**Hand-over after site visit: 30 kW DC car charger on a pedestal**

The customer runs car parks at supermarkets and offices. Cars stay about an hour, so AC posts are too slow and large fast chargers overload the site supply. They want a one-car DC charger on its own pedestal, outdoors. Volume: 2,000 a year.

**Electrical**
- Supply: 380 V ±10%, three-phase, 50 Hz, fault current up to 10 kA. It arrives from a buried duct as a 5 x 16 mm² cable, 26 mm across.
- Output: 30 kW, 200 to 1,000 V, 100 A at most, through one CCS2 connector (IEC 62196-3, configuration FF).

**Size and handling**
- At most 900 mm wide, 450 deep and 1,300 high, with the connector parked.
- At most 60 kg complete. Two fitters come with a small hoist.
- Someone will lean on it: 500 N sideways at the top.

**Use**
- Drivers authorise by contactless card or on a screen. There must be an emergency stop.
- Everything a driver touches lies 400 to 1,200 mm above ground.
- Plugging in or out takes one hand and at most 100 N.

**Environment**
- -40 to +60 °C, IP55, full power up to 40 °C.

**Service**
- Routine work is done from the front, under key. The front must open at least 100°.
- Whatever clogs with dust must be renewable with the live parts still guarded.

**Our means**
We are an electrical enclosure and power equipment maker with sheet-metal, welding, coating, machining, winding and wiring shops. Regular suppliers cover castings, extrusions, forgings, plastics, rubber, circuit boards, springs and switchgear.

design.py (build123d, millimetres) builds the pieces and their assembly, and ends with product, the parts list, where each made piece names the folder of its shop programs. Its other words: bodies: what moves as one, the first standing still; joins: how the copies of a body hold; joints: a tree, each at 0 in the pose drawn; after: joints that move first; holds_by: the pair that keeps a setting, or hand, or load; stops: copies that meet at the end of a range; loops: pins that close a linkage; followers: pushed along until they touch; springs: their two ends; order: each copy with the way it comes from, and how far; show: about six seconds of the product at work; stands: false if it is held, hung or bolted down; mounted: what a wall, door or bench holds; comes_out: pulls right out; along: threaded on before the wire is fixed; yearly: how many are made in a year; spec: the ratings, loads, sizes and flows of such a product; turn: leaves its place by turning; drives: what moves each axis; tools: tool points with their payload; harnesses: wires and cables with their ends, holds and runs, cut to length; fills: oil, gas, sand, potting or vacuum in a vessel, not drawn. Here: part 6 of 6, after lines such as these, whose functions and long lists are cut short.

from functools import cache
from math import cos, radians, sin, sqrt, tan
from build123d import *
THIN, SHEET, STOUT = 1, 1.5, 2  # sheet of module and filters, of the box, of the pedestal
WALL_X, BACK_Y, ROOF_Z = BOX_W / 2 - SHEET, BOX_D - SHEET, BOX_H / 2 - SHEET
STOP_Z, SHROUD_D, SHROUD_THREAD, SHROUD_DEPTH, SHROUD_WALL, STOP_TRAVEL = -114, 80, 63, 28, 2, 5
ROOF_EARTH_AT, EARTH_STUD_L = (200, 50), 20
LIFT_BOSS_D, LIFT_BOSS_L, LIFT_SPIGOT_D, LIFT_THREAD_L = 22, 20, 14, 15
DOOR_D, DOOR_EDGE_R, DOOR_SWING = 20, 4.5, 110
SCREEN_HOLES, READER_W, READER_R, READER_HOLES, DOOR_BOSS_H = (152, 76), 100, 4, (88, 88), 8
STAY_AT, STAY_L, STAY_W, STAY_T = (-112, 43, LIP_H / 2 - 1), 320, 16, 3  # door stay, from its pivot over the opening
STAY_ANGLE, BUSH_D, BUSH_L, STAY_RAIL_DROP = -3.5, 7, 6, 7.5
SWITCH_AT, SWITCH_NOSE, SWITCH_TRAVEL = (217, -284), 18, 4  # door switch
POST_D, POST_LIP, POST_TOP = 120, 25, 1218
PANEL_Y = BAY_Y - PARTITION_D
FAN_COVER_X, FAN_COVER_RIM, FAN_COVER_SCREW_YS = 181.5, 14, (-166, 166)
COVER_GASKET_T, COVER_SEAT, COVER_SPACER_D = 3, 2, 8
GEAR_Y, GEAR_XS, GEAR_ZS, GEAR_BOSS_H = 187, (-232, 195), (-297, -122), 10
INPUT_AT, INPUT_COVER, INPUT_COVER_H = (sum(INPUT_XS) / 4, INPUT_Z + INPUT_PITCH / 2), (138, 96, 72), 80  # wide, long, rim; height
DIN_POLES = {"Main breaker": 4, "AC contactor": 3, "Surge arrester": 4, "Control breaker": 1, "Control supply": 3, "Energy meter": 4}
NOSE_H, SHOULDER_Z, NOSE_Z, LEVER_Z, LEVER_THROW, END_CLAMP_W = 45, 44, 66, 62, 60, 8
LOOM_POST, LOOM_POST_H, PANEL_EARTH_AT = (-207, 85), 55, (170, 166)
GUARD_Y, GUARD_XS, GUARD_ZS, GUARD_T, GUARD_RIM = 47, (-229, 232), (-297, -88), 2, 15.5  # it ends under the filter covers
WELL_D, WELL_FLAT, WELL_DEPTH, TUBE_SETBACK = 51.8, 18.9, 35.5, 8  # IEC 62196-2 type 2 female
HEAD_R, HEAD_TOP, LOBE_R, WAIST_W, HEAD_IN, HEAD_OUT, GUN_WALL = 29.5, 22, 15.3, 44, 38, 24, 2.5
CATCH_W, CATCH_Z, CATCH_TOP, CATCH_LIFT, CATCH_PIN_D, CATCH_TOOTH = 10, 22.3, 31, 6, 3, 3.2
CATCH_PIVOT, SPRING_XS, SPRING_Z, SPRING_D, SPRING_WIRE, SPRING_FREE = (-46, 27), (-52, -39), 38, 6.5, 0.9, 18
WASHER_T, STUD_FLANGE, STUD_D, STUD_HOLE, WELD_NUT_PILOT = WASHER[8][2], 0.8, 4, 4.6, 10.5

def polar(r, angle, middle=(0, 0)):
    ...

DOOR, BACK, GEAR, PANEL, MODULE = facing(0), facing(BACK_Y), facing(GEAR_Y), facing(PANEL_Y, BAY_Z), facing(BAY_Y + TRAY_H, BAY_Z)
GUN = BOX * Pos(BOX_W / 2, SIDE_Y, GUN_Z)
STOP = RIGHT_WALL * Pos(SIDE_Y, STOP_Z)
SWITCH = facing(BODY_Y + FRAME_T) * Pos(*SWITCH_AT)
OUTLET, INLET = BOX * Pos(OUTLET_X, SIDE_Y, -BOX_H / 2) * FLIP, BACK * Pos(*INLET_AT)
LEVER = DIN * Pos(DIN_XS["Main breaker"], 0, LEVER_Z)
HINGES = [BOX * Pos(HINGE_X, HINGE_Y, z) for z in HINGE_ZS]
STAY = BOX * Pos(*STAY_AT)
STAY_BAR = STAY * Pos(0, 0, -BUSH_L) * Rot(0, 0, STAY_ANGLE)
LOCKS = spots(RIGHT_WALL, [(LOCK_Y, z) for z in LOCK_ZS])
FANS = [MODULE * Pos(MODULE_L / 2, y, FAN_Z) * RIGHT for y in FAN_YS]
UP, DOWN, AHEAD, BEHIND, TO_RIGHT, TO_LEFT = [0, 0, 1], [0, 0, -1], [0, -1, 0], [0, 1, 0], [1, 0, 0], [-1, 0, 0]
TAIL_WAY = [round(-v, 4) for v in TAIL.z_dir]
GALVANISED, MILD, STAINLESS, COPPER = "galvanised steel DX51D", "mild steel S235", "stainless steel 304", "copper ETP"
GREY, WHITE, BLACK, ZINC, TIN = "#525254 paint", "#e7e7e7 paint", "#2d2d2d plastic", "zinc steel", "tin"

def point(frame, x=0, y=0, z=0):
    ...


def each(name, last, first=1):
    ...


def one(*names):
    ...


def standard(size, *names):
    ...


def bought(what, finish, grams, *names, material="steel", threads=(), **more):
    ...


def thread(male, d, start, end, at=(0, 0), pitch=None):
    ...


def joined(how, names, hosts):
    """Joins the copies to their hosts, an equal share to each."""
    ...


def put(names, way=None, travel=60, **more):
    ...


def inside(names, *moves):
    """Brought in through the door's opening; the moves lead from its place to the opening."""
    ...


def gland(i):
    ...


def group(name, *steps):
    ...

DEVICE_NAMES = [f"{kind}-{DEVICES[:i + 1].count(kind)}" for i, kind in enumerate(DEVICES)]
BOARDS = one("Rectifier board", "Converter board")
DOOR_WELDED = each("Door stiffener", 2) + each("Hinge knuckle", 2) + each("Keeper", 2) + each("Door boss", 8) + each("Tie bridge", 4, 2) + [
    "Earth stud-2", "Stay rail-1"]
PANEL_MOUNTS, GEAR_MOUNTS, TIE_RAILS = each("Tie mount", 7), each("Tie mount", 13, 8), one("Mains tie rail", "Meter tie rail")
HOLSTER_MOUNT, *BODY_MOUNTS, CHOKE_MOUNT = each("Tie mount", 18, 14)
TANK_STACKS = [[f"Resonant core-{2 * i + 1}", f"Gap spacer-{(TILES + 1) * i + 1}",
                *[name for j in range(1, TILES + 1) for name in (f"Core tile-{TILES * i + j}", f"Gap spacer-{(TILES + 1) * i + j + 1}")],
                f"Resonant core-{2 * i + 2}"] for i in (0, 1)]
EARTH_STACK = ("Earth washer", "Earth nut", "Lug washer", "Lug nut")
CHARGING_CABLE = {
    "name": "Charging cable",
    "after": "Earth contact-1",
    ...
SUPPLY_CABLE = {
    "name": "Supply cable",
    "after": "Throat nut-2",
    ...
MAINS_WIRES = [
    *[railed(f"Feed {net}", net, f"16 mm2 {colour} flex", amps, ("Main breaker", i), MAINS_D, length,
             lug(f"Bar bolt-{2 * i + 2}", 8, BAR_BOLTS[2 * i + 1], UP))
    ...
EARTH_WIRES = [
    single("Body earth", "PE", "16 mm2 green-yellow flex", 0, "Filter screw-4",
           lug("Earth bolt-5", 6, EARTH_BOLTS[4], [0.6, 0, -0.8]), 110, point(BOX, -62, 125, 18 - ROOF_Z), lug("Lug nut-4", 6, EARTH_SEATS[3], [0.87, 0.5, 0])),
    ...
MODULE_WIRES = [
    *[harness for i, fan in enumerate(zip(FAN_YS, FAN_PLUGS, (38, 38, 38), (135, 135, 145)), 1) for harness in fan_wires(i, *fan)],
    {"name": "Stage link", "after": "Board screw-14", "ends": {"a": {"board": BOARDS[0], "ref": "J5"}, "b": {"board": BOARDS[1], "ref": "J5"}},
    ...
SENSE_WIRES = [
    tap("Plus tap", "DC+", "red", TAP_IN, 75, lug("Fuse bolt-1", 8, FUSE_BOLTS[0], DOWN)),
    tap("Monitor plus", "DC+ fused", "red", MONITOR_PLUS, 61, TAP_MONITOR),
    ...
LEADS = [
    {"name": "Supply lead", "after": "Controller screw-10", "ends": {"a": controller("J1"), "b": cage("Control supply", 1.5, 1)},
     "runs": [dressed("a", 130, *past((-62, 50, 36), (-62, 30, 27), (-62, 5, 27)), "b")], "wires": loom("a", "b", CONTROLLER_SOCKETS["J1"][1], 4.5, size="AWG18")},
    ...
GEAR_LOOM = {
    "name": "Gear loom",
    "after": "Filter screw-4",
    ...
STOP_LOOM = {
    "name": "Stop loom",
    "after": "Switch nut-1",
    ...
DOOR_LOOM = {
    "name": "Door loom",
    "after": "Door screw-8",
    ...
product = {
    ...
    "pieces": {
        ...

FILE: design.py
        **bought(f"weld stud ISO 13918 PT M6 x {EARTH_STUD_L}", "stainless steel", 4, "Earth stud", material=STAINLESS, threads=[thread(True, 6, STUD_FLANGE, EARTH_STUD_L)]),
        **bought("tapped weld stud M6, 10 x 10", GREY, 4, "Gear plate boss", material=MILD, threads=[thread(False, 6, GEAR_BOSS_H, 1)]),
        **bought(f"blind weld nut M8, {LIFT_BOSS_D} x {LIFT_BOSS_L}, with spigot", GREY, 55, "Lifting boss", material=STAINLESS,
                 threads=[thread(False, 8, 0, -LIFT_THREAD_L)]),
        **bought("weld-on cable tie bridge 18 x 5", WHITE, 0.7, "Tie bridge", material=MILD),
        **bought("tapped weld stud M3, 7 x 8", WHITE, 2, "Door boss", material=MILD, threads=[thread(False, 3, DOOR_BOSS_H, 1)]),
        **bought("weld nut DIN 929 M8", GREY, 6, "Weld nut", material=MILD, threads=[thread(False, 8, 0, 6.5)]),
        **{name: bought(f"hexagon spacer M4 x {length}", ZINC, round(0.43 * length), name,
                        threads=[thread(True, 4, 0, -6), thread(False, 4, length, length - 10)])[name]
           for name, length in (("Guard post", GEAR_Y - GUARD_Y), ("Guard spacer", PANEL_Y - GUARD_Y))},
        **bought(f"nylon hexagon spacer M4 x {INPUT_COVER_H}", "white plastic", 5, "Input post", material="PA6",
                 threads=[thread(True, 4, 0, -6), thread(False, 4, INPUT_COVER_H, INPUT_COVER_H - 10)]),
        **bought(f"cable tie standoff M4 x {LOOM_POST_H}", "white plastic", 3, "Loom post", material="PA6", threads=[thread(True, 4, 0, -6)]),

        # Cam, stay and device screws have a locking patch, outside screws are stainless, and the nuts in boards broach
        **standard("CLINCH M3", "Lid nut"),
        **standard("CLINCH M4", "Bay nut", "Panel nut", "Guard nut", "Monitor nut", "Holder nut", "Handle nut", "Fan wall nut"),
        **standard("CLINCH M5", "Tab nut", "Post nut", "Stay nut", "Saddle nut", "Cleat nut", "Board nut", "Link nut", "Bonding nut", "Contactor nut",
                   "DIN rail nut"),
        **standard("CLINCH M6", "Hanger nut", "Terminal nut"),
        **standard("STANDOFF M3x8", "Board standoff"),
        **standard("STANDOFF M3x10", "Panel standoff"),
        **standard("STANDOFF M6x16", "Earth standoff"),
        **standard("ISO7045 M3x6", "Door screw", "Board screw", "Device screw", "Lid screw", "Controller screw", "Tail screw"),
        **standard("ISO7045 M3x8", "Sink screw"),
        **standard("ISO7045 M4x6", "Sense screw", "Handle screw", "Fan wall screw"),
        **standard("ISO7045 M4x8", "Filter screw", "Panel screw", "Guard screw", "Input screw", "Monitor screw", "Holder screw"),
        **standard("ISO7045 M4x10", "Module screw", "Partition screw"),
        **standard("ISO7045 M5x8", "Cam screw", "DIN rail screw", "Saddle screw"),
        **standard("ISO7045 M5x10", "Terminal screw", "Link screw", "Bonding screw"),
        **standard("ISO7045 M5x12", "Contactor screw"),
        **standard("ISO7045 M5x40", "Cleat screw"),
        **standard("ISO7045 M6x8", "Gear plate screw"),
        **standard("ISO7380 M5x10", "Base screw", "Post screw"),
        **standard("ISO7380 M5x12", "Stay screw"),
        **standard("ISO7380 M6x12", "Lug screw"),
        **standard("ISO7380 M8x12", "Insulator screw"),
        **standard("ISO4017 M6x12", "Terminal bolt"),
        **standard("ISO4017 M6x16", "Earth bolt"),
        **standard("ISO4017 M8x16", "Hanger bolt", "Bar bolt"),
        **standard("ISO4017 M8x20", "Fuse bolt"),
        **standard("ISO4032 M4", "Filter nut", "Holster nut", "Clamp nut", "Throat nut"),
        **standard("ISO4032 M6", "Earth nut", "Lug nut"),
        "Filter stud": {"bought": "STUD M4x10", "finish": GREY},
        "Clamp stud": {"bought": "STUD M4x10", "finish": GREY},
        "Throat stud": {"bought": "STUD M4x10", "finish": GREY},
        "Holster stud": {"bought": "STUD M4x12", "finish": GREY},
        "Blanking screw": {"bought": "ISO4026 M8x10", "finish": "stainless steel"},
        **standard("ISO7089 M6", "Earth washer", "Hook washer"),
        **standard("ISO7089 M8", "Hanger washer"),
        **standard("INSERT M3x4", "Tail insert"),
        **standard("TAPPING 2.9x9.5", "Block screw"),
        **standard("TAPPING 2.9x13", "Shell screw"),
        **standard("TAPPING 3.5x13", "Head screw"),
        **standard("TAPPING 5x12", "Fan screw"),
        **standard("ISO2338 3x16", "Catch pin"),
        **standard("DIN6799 4", "Hinge clip"),
    },
    "bodies": {
        "frame": one("Base plate"),
        "door": one("Door", "Door gasket", "Fascia tape", "Fascia", "Light ring", "Reader cover", "Reader board", "Screen", "Screen gasket")
        + DOOR_WELDED + each("Keeper pin", 2) + each("Door screw", 8) + ["Tie bridge-1", *[f"{name}-2" for name in EARTH_STACK]],
        **{lock: [f"Lock plug-{i}", f"Lock cam-{i}", f"Cam screw-{i}"] for i, lock in enumerate(("upper lock", "lower lock"), 1)},
        "connector": one("Connector head", "Earth contact", "Contact retainer", "Near shell", "Far shell", "Cable seal", "Tail cap", "Tail insert", "Tail screw")
        + each("DC contact", 2) + each("Pilot contact", 2) + each("Temperature sensor", 2) + one("Coding resistor") + each("Head screw", 3) + each("Shell screw", 4),
        "stay": ["Door stay-1", "Keeper pin-3"],
        "catch": one("Holster catch"),
        "stop button": one("Stop button"),
        "door switch": one("Switch plunger"),
        "breaker": one("Breaker lever"),
        **{f"fan {i}": [f"Fan rotor-{i}"] for i in (1, 2, 3)},
    },
    "joins": [
        # Seams are MIG welded and dressed, laps spot or plug welded, studs welded by capacitor discharge.
        *joined("weld", one("Post") + each("Gusset", 4) + each("Cover tab", 2), one("Base plate")),
        *joined("weld", one("Post cap", "Post floor", "Saddle rail") + each("Gusset", 4) + each("Weld nut", 6) + ["Earth stud-3"], one("Post")),
        *joined("weld", one("Body back", "Front frame", "Upper module rail", "Lower module rail", "Stay bracket", "Earth stud")
                + ["Earth stud-4", "Earth stud-6"] + each("Lifting boss", 2), one("Body wrap")),
        *joined("weld", one("Upper module rail", "Lower module rail") + each("Hanger lug", 4) + each("Gear plate boss", 4) + ["Earth stud-5"],
                one("Body back")),
        *joined("weld", one("Rain lip", "Switch bracket", "Stay bracket") + each("Hinge leaf", 4), one("Front frame")),
        *joined("weld", 2 * each("Lock plate", 2), one("Body wrap", "Front frame")),
        *joined("weld", one("Cable throat"), one("Throat flange")),
        *joined("weld", DOOR_WELDED, one("Door")),
        *joined("weld", one("Tie bridge"), one("Door stiffener")),
        *joined("weld", TIE_RAILS, one("Partition")),
        *joined("weld", each("Keeper pin", 3), each("Keeper", 2) + one("Door stay")),
        # Nuts, studs and standoffs are self-clinching: the sheet flows into their knurl and undercut
        *joined("press", one("Stay nut"), one("Stay bracket")),
        *joined("press", each("Bay nut", 12), one("Upper module rail", "Lower module rail")),
        *joined("press", each("Filter stud", 4) + each("Holster stud", 4) + each("Clamp stud", 2), one("Body wrap")),
        *joined("press", each("Tab nut", 2), each("Cover tab", 2)),
        *joined("press", each("Post nut", 8) + each("Throat stud", 2), one("Post")),
        *joined("press", each("Saddle nut", 2) + each("Cleat nut", 2), one("Saddle rail", "Clamp bracket")),
        *joined("press", each("Hanger nut", 4), each("Hanger rail", 2)),
        *joined("press", one("Tail insert"), one("Far shell")),  # knurled, and melted in
        *joined("press", each("Board standoff", 14) + each("Lid nut", 8), one("Module tray")),
        *joined("press", one("Bonding nut") + each("Handle nut", 4) + each("Fan wall nut", 2), one("Module cover")),
        *joined("press", each("Terminal nut", 5), each("Module terminal", 5)),
        *joined("press", each("Board nut", 2) + each("Link nut", 2), BOARDS[1:]),
        *joined("press", each("Board nut", 5, 3) + each("Link nut", 4, 3), BOARDS[:1]),
        *joined("press", each("Contactor nut", 4) + each("Guard nut", 5) + each("Monitor nut", 2) + each("Holder nut", 6) + each("Earth standoff", 2),
                one("Gear plate")),
        *joined("press", each("Panel nut", 12) + each("DIN rail nut", 3) + each("Panel standoff", 10) + ["Bonding nut-2"], one("Partition")),
        *joined("glue", one("Rating plate") + each("Vent louvre", 2) + each("Duct sill", 4) + BODY_MOUNTS, one("Body wrap")),
        *joined("glue", one("Throat gasket", "Floor seal"), one("Body back", "Post floor")),
        *joined("glue", each("Duct sill", 4), one("Upper module rail", "Lower module rail")),
        *joined("glue", one("Fan cover gasket", "Cover gasket"), one("Fan cover", "Filter cover")),
        *joined("glue", each("Cover spacer", 4), one("Fan cover", "Filter cover")),
        *joined("glue", one("Door gasket", "Fascia tape"), one("Door")),
        *joined("glue", PANEL_MOUNTS + each("Air baffle", 2), one("Partition")),
        *joined("glue", GEAR_MOUNTS, one("Gear plate")),
        *joined("glue", one("Output choke core", "Plus bar", "Minus bar") + [CHOKE_MOUNT], one("Output choke case")),  # silicone, which cures on the bolted bars
        *joined("glue", [HOLSTER_MOUNT, "Catch pin-1"], one("Holster")),  # the epoxy also seals the pin's holes
        *joined("glue", each("Temperature sensor", 2), each("DC contact", 2)),
        *joined("glue", one("Connector head", "Near shell", "Far shell"), one("Near shell", "Far shell", "Connector head")),  # a bead of sealant in the seams
        *joined("solder", one("Earth contact", "Pilot contact"), one("Coding resistor")),
        *joined("glue", one("Fascia tape", "Light ring"), one("Fascia")),
        *joined("glue", one("Reader cover"), one("Light ring")),
        *joined("glue", each("Device seal", 7), each("Ceramic pad", 7)),
        *joined("glue", DEVICE_NAMES, each("Device seal", 7)),
        *joined("glue", each("Heat sink", 3), one("Rectifier guide")),
        *joined("glue", each("Heat sink", 7, 4), one("Converter guide")),
        *joined("glue", one("Module liner"), one("Module tray")),
        # Windings are bonded by their varnish; cores, spacers and bases with epoxy.
        *joined("glue", each("Choke winding", 3), each("Choke core", 3)),
        *joined("glue", each("Choke winding", 3), each("Choke base", 3)),
        *joined("glue", each("Mains choke winding", 3), one("Mains choke core")),
        *joined("glue", each("Mains choke winding", 3), one("Mains choke base")),
        *joined("glue", each("Primary winding", 4), each("Bobbin", 4)),
        *joined("glue", each("Winding barrier", 4), each("Primary winding", 4)),
        *joined("glue", each("Secondary winding", 4), each("Winding barrier", 4)),
        *joined("glue", each("Winding wrap", 4), each("Secondary winding", 4)),
        *joined("glue", each("Ferrite half", 8)[::2], each("Ferrite half", 8)[1::2]),
        *joined("glue", each("Ferrite half", 8), each("Bobbin", 4)),
        *[[a, b, "glue"] for leg in TANK_STACKS for a, b in zip(leg, leg[1:] + leg[:1])],
        *joined("glue", each("Resonant core", 4), each("Resonant former", 2)),
        *joined("glue", each("Resonant former", 2), each("Resonant winding", 2)),
        *joined("glue", each("Resonant tape", 2), each("Resonant winding", 2)),
        *joined("glue", each("Bobbin", 4) + each("Resonant core", 4)[::2], BOARDS[1:]),
        *joined("solder", each("Choke winding", 3) + each("Mains choke winding", 3) + each("Link capacitor", 4) + one("Auxiliary supply") + DEVICE_NAMES[:12],
                BOARDS[:1]),
        *joined("solder", each("Primary winding", 4) + each("Secondary winding", 4) + each("Resonant winding", 2) + each("Output capacitor", 4)
                + DEVICE_NAMES[12:], BOARDS[1:]),
        *joined("clamp", one(*DIN_POLES) + each("End clamp", 2), one("DIN rail")),
        *joined("clamp", one("Comb busbar"), one("Main breaker")),  # in its screw terminals, and those of the other devices too
        *joined("clamp", one("Cross duct lid", "Side duct lid"), one("Cross duct", "Side duct")),  # they snap over the ducts' fingers
    ],

    "joints": [
        *[{"name": lock, "type": "hinge", "on": "frame", "moves": lock, "at": point(at), "axis": TO_RIGHT, "range": [0, 90],
           "holds_by": [f"Lock barrel-{i}", f"Lock plug-{i}"]} for i, (lock, at) in enumerate(zip(("upper lock", "lower lock"), LOCKS), 1)],
        {"name": "door", "type": "hinge", "on": "frame", "moves": "door", "at": point(HINGES[0]), "axis": DOWN, "range": [0, DOOR_SWING],
         "after": {"upper lock": 90, "lower lock": 90}, "holds_by": "hand"},
        {"name": "stay", "type": "hinge", "on": "frame", "moves": "stay", "at": point(STAY_BAR, z=STAY_T / 2), "axis": DOWN,
         "holds_by": one("Stay spring", "Door stay")},  # as far as the door leads it
        {"name": "connector", "type": "slide", "on": "frame", "moves": "connector", "at": point(GUN), "axis": TO_RIGHT, "range": [0, 120],
         "comes_out": True, "holds_by": one("Holster catch", "Connector head")},
        {"name": "catch", "type": "hinge", "on": "frame", "moves": "catch", "at": point(GUN, CATCH_PIVOT[0], 0, CATCH_PIVOT[1]), "axis": AHEAD,
         "range": [0, CATCH_LIFT]},
        {"name": "stop button", "type": "slide", "on": "frame", "moves": "stop button", "at": point(STOP), "axis": TO_LEFT, "range": [0, STOP_TRAVEL],
         "holds_by": one("Stop switch", "Stop button")},  # it also turns, to be let go
        {"name": "door switch", "type": "slide", "on": "frame", "moves": "door switch", "at": point(SWITCH), "axis": AHEAD, "range": [0, SWITCH_TRAVEL]},
        {"name": "breaker", "type": "hinge", "on": "frame", "moves": "breaker", "at": point(LEVER), "axis": TO_RIGHT, "range": [0, LEVER_THROW],
         "holds_by": one("Main breaker", "Breaker lever")},
        *[{"name": f"fan {i}", "type": "hinge", "on": "frame", "moves": f"fan {i}", "at": point(at), "axis": TO_RIGHT} for i, at in enumerate(FANS, 1)],
    ],
    "loops": [{"between": ["door", "stay"], "type": "slot", "at": point(STAY, *polar(STAY_L, STAY_ANGLE), -STAY_RAIL_DROP - SHEET / 2),
               "axis": UP, "along": TO_RIGHT}],
    "stops": [
        {"joint": "door", "at": DOOR_SWING, "between": ["Stay rail-1", "Keeper pin-3"]},
        {"joint": "connector", "at": 0, "between": one("Connector head", "Holster")},
        {"joint": "catch", "at": 0, "between": one("Holster catch", "Holster")},
    ],
    "followers": [
        {"joint": "catch", "between": one("Holster catch", "Connector head"), "toward": -1},
        {"joint": "door switch", "between": one("Switch plunger", "Door"), "toward": 1},
    ],
    "springs": [{"copy": "Catch spring-1", "from": ["frame", point(GUN, SPRING_XS[0], 0, SPRING_Z)], "to": ["catch", point(GUN, SPRING_XS[1], 0, SPRING_Z)]}],
    "drives": [{"joint": f"fan {i}", "by": [f"Fan frame-{i}", f"Fan rotor-{i}"], "rated": 0.02, "peak": 0.04, "speed": 54000, "brake": False} for i in (1, 2, 3)],
    "tools": [{"on": "Connector head-1", "at": point(GUN, -HEAD_IN), "payload_kg": 0}],
    "fills": [{"in": "Module liner-1", "of": "silicone potting", "litres": 1.35},  # covers both boards and all leads
              {"in": "Output choke case-1", "of": "silicone potting", "litres": 0.004},
              {"in": "Connector head-1", "of": "silicone potting", "litres": 0.04}],  # seals the contacts behind their collars
    "stands": False,  # held down by four M12 anchors, which belong to the site's footing
    "mounted": one("Base plate"),
    "order": [
        put("Base plate-1"),
        group("saddle rail", put("Saddle rail-1"), put(each("Saddle nut", 2), AHEAD)),
        *[group(f"cover tab {i}", put(f"Cover tab-{i}"), put(f"Tab nut-{i}", AHEAD)) for i in (1, 2)],
        group("post", put("Post-1"), put(each("Post nut", 8), path=[[0, -10, 0], [0, 0, POST_TOP]]), put(each("Weld nut", 6), path=[[0, 20, 0], [0, 0, POST_TOP]]),
              put(each("Throat stud", 2), AHEAD), put("Earth stud-3", BEHIND, 150), put("@saddle rail", DOWN, 470), put("Post floor-1", DOWN, 80)),
        put("@post", UP),
        put(each("Gusset", 2), AHEAD, 200), put("Gusset-3", TO_RIGHT, 150), put("Gusset-4", TO_LEFT, 150),
        put(["@cover tab 1", "@cover tab 2"], UP),
        put("Post cap-1", UP),
        put("Base cover-1", UP, POST_TOP + 20),
        put(each("Base screw", 2), BEHIND),
        *[put(f"{name}-3", BEHIND, 150) for name in EARTH_STACK],
        *[group(f"hanger {i}", put(f"Hanger rail-{i}"), put(each("Hanger nut", 2 * i, 2 * i - 1), path=[[0, 0, -10], [0, -40, 0]])) for i in (1, 2)],
        put(["@hanger 1", "@hanger 2"], AHEAD), put(each("Hanger washer", 6), AHEAD), put(each("Hanger bolt", 6), AHEAD),
        put("Floor seal-1", path=[[0, 0, 20], [0, 150, 0]]),

        *[group(f"sink {i}", put(f"Heat sink-{i}"), put(f"Ceramic pad-{i}", DOWN), put(DEVICE_NAMES[4 * i - 4:4 * i], DOWN),
                *[put(each(name, 4 * i, 4 * i - 3), DOWN) for name in ("Device clip", "Device screw")], put(f"Device seal-{i}", in_place="poured"))
          for i in range(1, 8)],
        *[group(f"choke {i}", put(f"Choke core-{i}"), put(f"Choke winding-{i}", in_place="wound"), put(f"Choke base-{i}", BEHIND)) for i in (1, 2, 3)],
        group("mains choke", put("Mains choke core-1"), put(each("Mains choke winding", 3), in_place="wound"), put("Mains choke base-1", BEHIND)),
        *[group(f"transformer {i}", put(f"Bobbin-{i}"),
                *[put(f"{layer}-{i}", in_place="wound") for layer in ("Primary winding", "Winding barrier", "Secondary winding", "Winding wrap")],
                put(f"Ferrite half-{2 * i - 1}", TO_RIGHT), put(f"Ferrite half-{2 * i}", TO_LEFT)) for i in (1, 2, 3, 4)],
        *[group(f"resonant coil {i}", put(f"Resonant former-{i}"), *[put(f"Resonant {layer}-{i}", in_place="wound") for layer in ("winding", "tape")]) for i in (1, 2)],
        *[group(f"resonant choke {i}", put(lower), *[put(name, AHEAD, 80) for name in (*leg, f"@resonant coil {i}", upper)])
          for i, (lower, *leg, upper) in enumerate(TANK_STACKS, 1)],
        group("rectifier", put(BOARDS[0]), put(each("Board nut", 5, 3) + each("Link nut", 4, 3), BEHIND),
              *[put(f"@{unit} {i}", AHEAD, 100) for unit in ("sink", "choke") for i in (1, 2, 3)],
              put(each("Sink screw", 6), BEHIND), put(each("Link capacitor", 4) + one("Auxiliary supply"), AHEAD, 100), put("@mains choke", AHEAD, 100)),
        group("converter", put(BOARDS[1]), put(each("Board nut", 2) + each("Link nut", 2), BEHIND),
              *[put(f"@sink {i}", AHEAD, 100) for i in (4, 5, 6, 7)], put(each("Sink screw", 14, 7), BEHIND),
              *[put(f"@transformer {i}", AHEAD, 100) for i in (1, 2, 3, 4)], *[put(f"@resonant choke {i}", AHEAD, 100) for i in (1, 2)],
              put(each("Output capacitor", 4), AHEAD, 100)),
        group("terminals", put("Terminal block-1"), put(each("Module terminal", 5), UP, 80), put(each("Terminal nut", 5), BEHIND)),
        group("module cover", put("Module cover-1"), put(one("Bonding nut") + each("Handle nut", 4) + each("Fan wall nut", 2), BEHIND),
              put(each("Module handle", 2), AHEAD), put(each("Handle screw", 4), AHEAD)),
        group("fans", put("Fan wall-1"), *[put([f"Fan frame-{i}", f"Fan rotor-{i}"], TO_LEFT) for i in (1, 2, 3)], put(each("Fan screw", 12), TO_RIGHT)),
        group("module", put("Module tray-1"), put(each("Board standoff", 14), BEHIND),
              put(each("Lid nut", 8)[::2], path=[[0, 5, 0], [0, 0, 20], [0, -40, 0]]), put(each("Lid nut", 8)[1::2], path=[[0, 5, 0], [0, 0, -20], [0, -40, 0]]),
              put("Module liner-1", AHEAD, 120), put(["@rectifier", "@converter"], AHEAD, 120), put(each("Board screw", 14), AHEAD, 120),
              put(each("Link bar", 2), AHEAD, 120), put(each("Foot washer", 9, 6), AHEAD, 120), put(each("Link screw", 4), AHEAD, 120),
              put(one("Rectifier guide", "Converter guide"), AHEAD, 120),
              put("@terminals", AHEAD, 120), put(each("Block screw", 2), DOWN), put(each("Foot washer", 5), AHEAD, 120), put(each("Terminal screw", 5), AHEAD, 120),
              put("@module cover", AHEAD), put("Bonding washer-1", AHEAD), put(each("Lid screw", 8) + one("Bonding screw"), AHEAD),
              put("@fans", AHEAD, 120), put(each("Fan wall screw", 2), AHEAD)),

        group("output choke", put("Output choke case-1"), put("Output choke core-1", UP), put(CHOKE_MOUNT, AHEAD), put(one("Plus bar", "Minus bar"), DOWN)),
        group("gear", put("Gear plate-1"),
              put(each("Contactor nut", 4) + each("Guard nut", 5) + each("Monitor nut", 2) + each("Holder nut", 6) + each("Earth standoff", 2), BEHIND),
              put(each("Insulator", 12) + each("DC contactor", 2) + each("Tap fuse", 2) + one("Insulation monitor", "Y capacitor") + GEAR_MOUNTS, AHEAD),
              put(each("Insulator screw", 12), BEHIND),
              put(each("Contactor screw", 4) + each("Monitor screw", 2) + each("Holder screw", 6) + each("Input post", 2), AHEAD, 100), put("Earth bar-1", AHEAD, 100),
              put(each("Terminal washer", 13, 6), AHEAD, 100), put(each("Earth bolt", 8), AHEAD, 100)),
        group("controls", put("Partition-1"), put(TIE_RAILS, AHEAD), put(each("Panel nut", 12) + each("DIN rail nut", 3) + each("Panel standoff", 10), BEHIND),
              put(each("Air baffle", 2), BEHIND), put(PANEL_MOUNTS[:2], path=[[0, -10, 0], [0, 0, -20], [0, -60, 0]]), put(PANEL_MOUNTS[2:], AHEAD),
              put("Bonding nut-2", BEHIND), put(["DIN rail-1", "Bonding washer-2"], AHEAD), put(each("DIN rail screw", 3) + ["Bonding screw-2"], AHEAD),
              put("End clamp-1", TO_RIGHT), put(one("Main breaker", "Breaker lever"), TO_LEFT, 450),
              *[put(name, TO_LEFT, 450) for name in one(*DIN_POLES)[1:] + ["End clamp-2"]],  # each also clips on and off from the front
              put("Comb busbar-1", UP), put(one("Cross duct", "Network modem", "Controller board", "Powerline modem"), AHEAD, 100), put("Side duct-1", AHEAD, 100),
              put(each("Panel screw", 6) + each("Controller screw", 10), AHEAD, 100)),
        group("fan cover", put("Fan cover-1"), put(each("Cover spacer", 2), BEHIND), put("Fan cover gasket-1", BEHIND)),
        group("filter cover", put("Filter cover-1"), put(each("Cover spacer", 4, 3), BEHIND), put("Cover gasket-1", BEHIND)),
        *[group(f"module rail {i}", put(rail), put(each("Bay nut", 6 * i, 6 * i - 5), path=[[0, 5, 0], [0, 0, rise]]))
          for i, rail, rise in ((1, "Upper module rail-1", 20), (2, "Lower module rail-1", -20))],
        group("stay bracket", put("Stay bracket-1"), put("Stay nut-1", UP)),
        group("clamp bracket", put("Clamp bracket-1"), put(each("Cleat nut", 2), BEHIND), put("Cable cleat-1", AHEAD), put(each("Cleat screw", 2), AHEAD)),
        group("holster", put("Holster-1"), put("Catch spring-1", TO_RIGHT, 80), put("Holster catch-1", TO_RIGHT, 80), put("Catch pin-1", AHEAD, 80),
              put("Holster gasket-1", TO_RIGHT)),
        group("door", put("Door-1"), put(DOOR_WELDED, BEHIND), put("Tie bridge-1", BEHIND), put(each("Keeper pin", 2), path=[[-15, 0, 0], [0, 40, 0]]),
              put("Keeper pin-3", DOWN, 20), put("Door stay-1", path=[[0, 0, 5], [0, 40, 0]]), put("Stay spring-1", UP, 40), put("Stay spring-2", UP, 40), put("Stay bush-1", UP, 40),
              put("Door gasket-1", BEHIND), *[put(f"{name}-2", BEHIND) for name in EARTH_STACK],
              put("Fascia tape-1", AHEAD), put("Light ring-1", AHEAD), put("Fascia-1", AHEAD), put("Reader cover-1", AHEAD),
              put("Screen gasket-1", BEHIND), put(one("Screen", "Reader board"), BEHIND), put(each("Door screw", 8), BEHIND)),
        # The contacts are crimped loose, with cap, seal and retainer threaded on the cable; then they go into the head, and the retainer slides up.
        group("connector", put(each("DC contact", 2) + each("Pilot contact", 2) + one("Earth contact")), put("Connector head-1", TO_LEFT, 80),
              put("Contact retainer-1", TO_RIGHT), put(each("Temperature sensor", 2) + one("Coding resistor"), TO_RIGHT), put(each("Head screw", 3), TO_RIGHT),
              put("Near shell-1", AHEAD), put("Far shell-1", BEHIND), put(each("Shell screw", 4) + one("Tail insert"), BEHIND),
              put("Cable seal-1", TAIL_WAY, 120), put("Tail cap-1", TAIL_WAY, 120), put("Tail screw-1", BEHIND)),

        group("box", put("Body wrap-1"),
              put(each("Filter stud", 2) + each("Holster stud", 4), TO_RIGHT), put(each("Filter stud", 4, 3), TO_LEFT), put(each("Clamp stud", 2), DOWN),
              inside("Earth stud-4", [0, 0, 20]),
              put("Body back-1", BEHIND), put(each("Hanger lug", 4) + ["Earth stud-5"], BEHIND),
              inside(["@module rail 1", "@module rail 2"]), inside(each("Gear plate boss", 4)),
              inside("Earth stud-1", [20, 0, 0]), inside("Earth stud-6", [0, 0, -20]),
              inside("Lifting boss-1", [0, 0, -5], [-7, 0, 0], [0, -60, 0], [20, 0, 0]), inside("Lifting boss-2", [0, 0, -5], [7, 0, 0]),
              put("Front frame-1", AHEAD), put("Rain lip-1", AHEAD), put(each("Hinge leaf", 4), AHEAD), inside("Switch bracket-1", [-40, 0, 40]),
              inside("@stay bracket", [0, 0, -25]), inside(each("Lock plate", 2), [0, 5, 0], [-45, 0, 0]),
              put("Rating plate-1", TO_LEFT), *[put(f"{name}-5", BEHIND) for name in EARTH_STACK],
              *[inside(f"{name}-{i}", way) for i, way in ((1, [60, 0, 0]), (4, [0, 0, 30]), (6, [0, 0, -30])) for name in EARTH_STACK],
              *[inside(names, [way * 60, 0, 0]) for i, way in ((1, -1), (2, 1))
                for names in (f"Vent louvre-{i}", f"Filter pad-{i}", f"Filter frame-{i}", each("Filter nut", 2 * i, 2 * i - 1))],
              inside(["Duct sill-1", "Duct sill-3"], [-40, 0, 0]), inside(["Duct sill-2", "Duct sill-4"], [40, 0, 0]), inside(BODY_MOUNTS, [50, 0, 30]),
              inside(gland(2)), put("Gland nut-2", BEHIND), put("Throat gasket-1", BEHIND),
              inside("@gear"), inside(each("Gear plate screw", 4)),
              put(gland(1), DOWN), *[inside(names, [0, 0, 32]) for names in ("Gland nut-1", "@clamp bracket", each("Clamp nut", 2))],
              inside("@module"), inside(each("Module screw", 4)),
              inside(each("Input bar", 4) + one("Fuse bar", "Shunt bar")), inside("@output choke"), inside(one("Fuse", "Shunt")),
              inside(each("Bar washer", 16) + each("Terminal washer", 5)), inside(each("Bar bolt", 12) + each("Fuse bolt", 4) + each("Terminal bolt", 5) + each("Sense screw", 2)),
              inside("@controls"), inside(each("Partition screw", 8)),
              inside("@fan cover", [-31, 0, 0]) | {"turn": {"at": point(PANEL, WALL_X - 0.5, 0, COVER_SEAT + FAN_COVER_RIM), "axis": UP, "angle": 55}},
              inside("@filter cover", [0, -44, 0], [0, 0, -12], [36, 0, 0]),
              inside(each("Filter screw", 4)),
              put("Shroud gasket-1", TO_RIGHT), put("Stop shroud-1", TO_RIGHT), inside("Shroud nut-1", [-29.5, 0, 0], [0, 0, -18], [-10, 0, 0]),
              inside("@holster", [-27, 0, 0], [0, -40, 0], [-40, 0, 0]), inside(each("Holster nut", 4) + [HOLSTER_MOUNT], [-65, 0, 0]),
              put(one("Stop switch", "Stop button"), TO_RIGHT, 80), inside("Stop contacts-1", [-16, 0, 0]),
              put(each("Antenna", 2), UP), inside(each("Antenna nut", 2), [0, 0, -25]),
              inside(one("Door switch", "Switch plunger"), [0, 26, 0], [-45, 0, 0]), put("Switch nut-1", AHEAD),
              *[put([f"Lock barrel-{i}", f"Lock plug-{i}"], TO_RIGHT) for i in (1, 2)],
              inside(each("Lock nut", 2), [-45, 0, 0]), inside(each("Lock cam", 2), [-8, 0, 0]), inside(each("Cam screw", 2), [-12, 0, 0]),
              put("@connector", TO_RIGHT, 120),  # the head lifts the catch by its ramp
              inside("Cross duct lid-1"), inside("Side duct lid-1"),
              inside(each("Guard post", 3) + one("Guard spacer", "Loom post"))),
        put("@box", path=[[0, 0, 29], [0, -100, 0]]),
        *[put(each(name, 4), path=[[0, 0, 20], [0, 150, 0]]) for name in ("Hook washer", "Lug screw")],
        put(each("Blanking screw", 2), UP),  # in place of the fitter's eye bolts
        group("throat", put("Throat flange-1"), put("Cable throat-1", AHEAD)),
        put("@throat", path=[[0, 30, 0], [-25, 0, 0], [0, 150, 0]]), put(each("Throat nut", 2), BEHIND, 150),
        put("Saddle clamp-1", BEHIND), put(each("Saddle screw", 2), BEHIND), put("Post cover-1", BEHIND), put(each("Post screw", 8), BEHIND),
        inside("Input cover-1"), inside(each("Input screw", 2)), inside("Touch guard-1"), inside(each("Guard screw", 4)),
        put("@door", AHEAD),  # with both locks open
        put(each("Hinge pin", 2), UP, 45), put(each("Hinge clip", 2), TO_RIGHT, 10), put("Stay screw-1", DOWN, 20),  # with the door swung open
    ],
    "harnesses": [CHARGING_CABLE, SUPPLY_CABLE, *MAINS_WIRES, *EARTH_WIRES, *MODULE_WIRES, *SENSE_WIRES, *LEADS, GEAR_LOOM, STOP_LOOM, DOOR_LOOM],
    "show": [
        {"move": {"connector": 120}, "seconds": 1},
        {"light": True, "seconds": 0.4},
        {"move": {"fan 1": 1440, "fan 2": 1440, "fan 3": 1440}, "seconds": 0.8, "steady": True},
        {"move": {"connector": 0}, "seconds": 0.8},
        {"move": {"stop button": STOP_TRAVEL}, "seconds": 0.4},
        {"move": {"upper lock": 90, "lower lock": 90}, "seconds": 0.6},
        {"move": {"door": DOOR_SWING}, "seconds": 1.6},
        {"move": {"breaker": LEVER_THROW}, "seconds": 0.6},
    ],
    "spec": {
        "size": [768, 392, 1270],
        "grams": 60000,
        "volts": 380, "amps": 49, "hz": 50, "ka": 10, "bil_kv": 4, "watts": 30000, "watts_lost": 1400, "cooling": "AF", "ip": "IP55",
        "swap": {"pull": TO_RIGHT, "grip": "Near shell-1", "release": "catch", "live": False, "tools": False},
        "mates": [["Connector head-1", "type 2 female", point(GUN, TUBE_SETBACK - HEAD_IN), TO_LEFT], ["DIN rail-1", "DIN rail"], ["Main breaker-1", "DIN foot"],
                  ["Body wrap-1", "gland hole M40", point(OUTLET), DOWN], ["Body back-1", "gland hole M40", point(INLET), AHEAD],
                  ["Stop shroud-1", "22 mm hole", point(STOP, z=-SHROUD_DEPTH), TO_RIGHT]],
    },
}
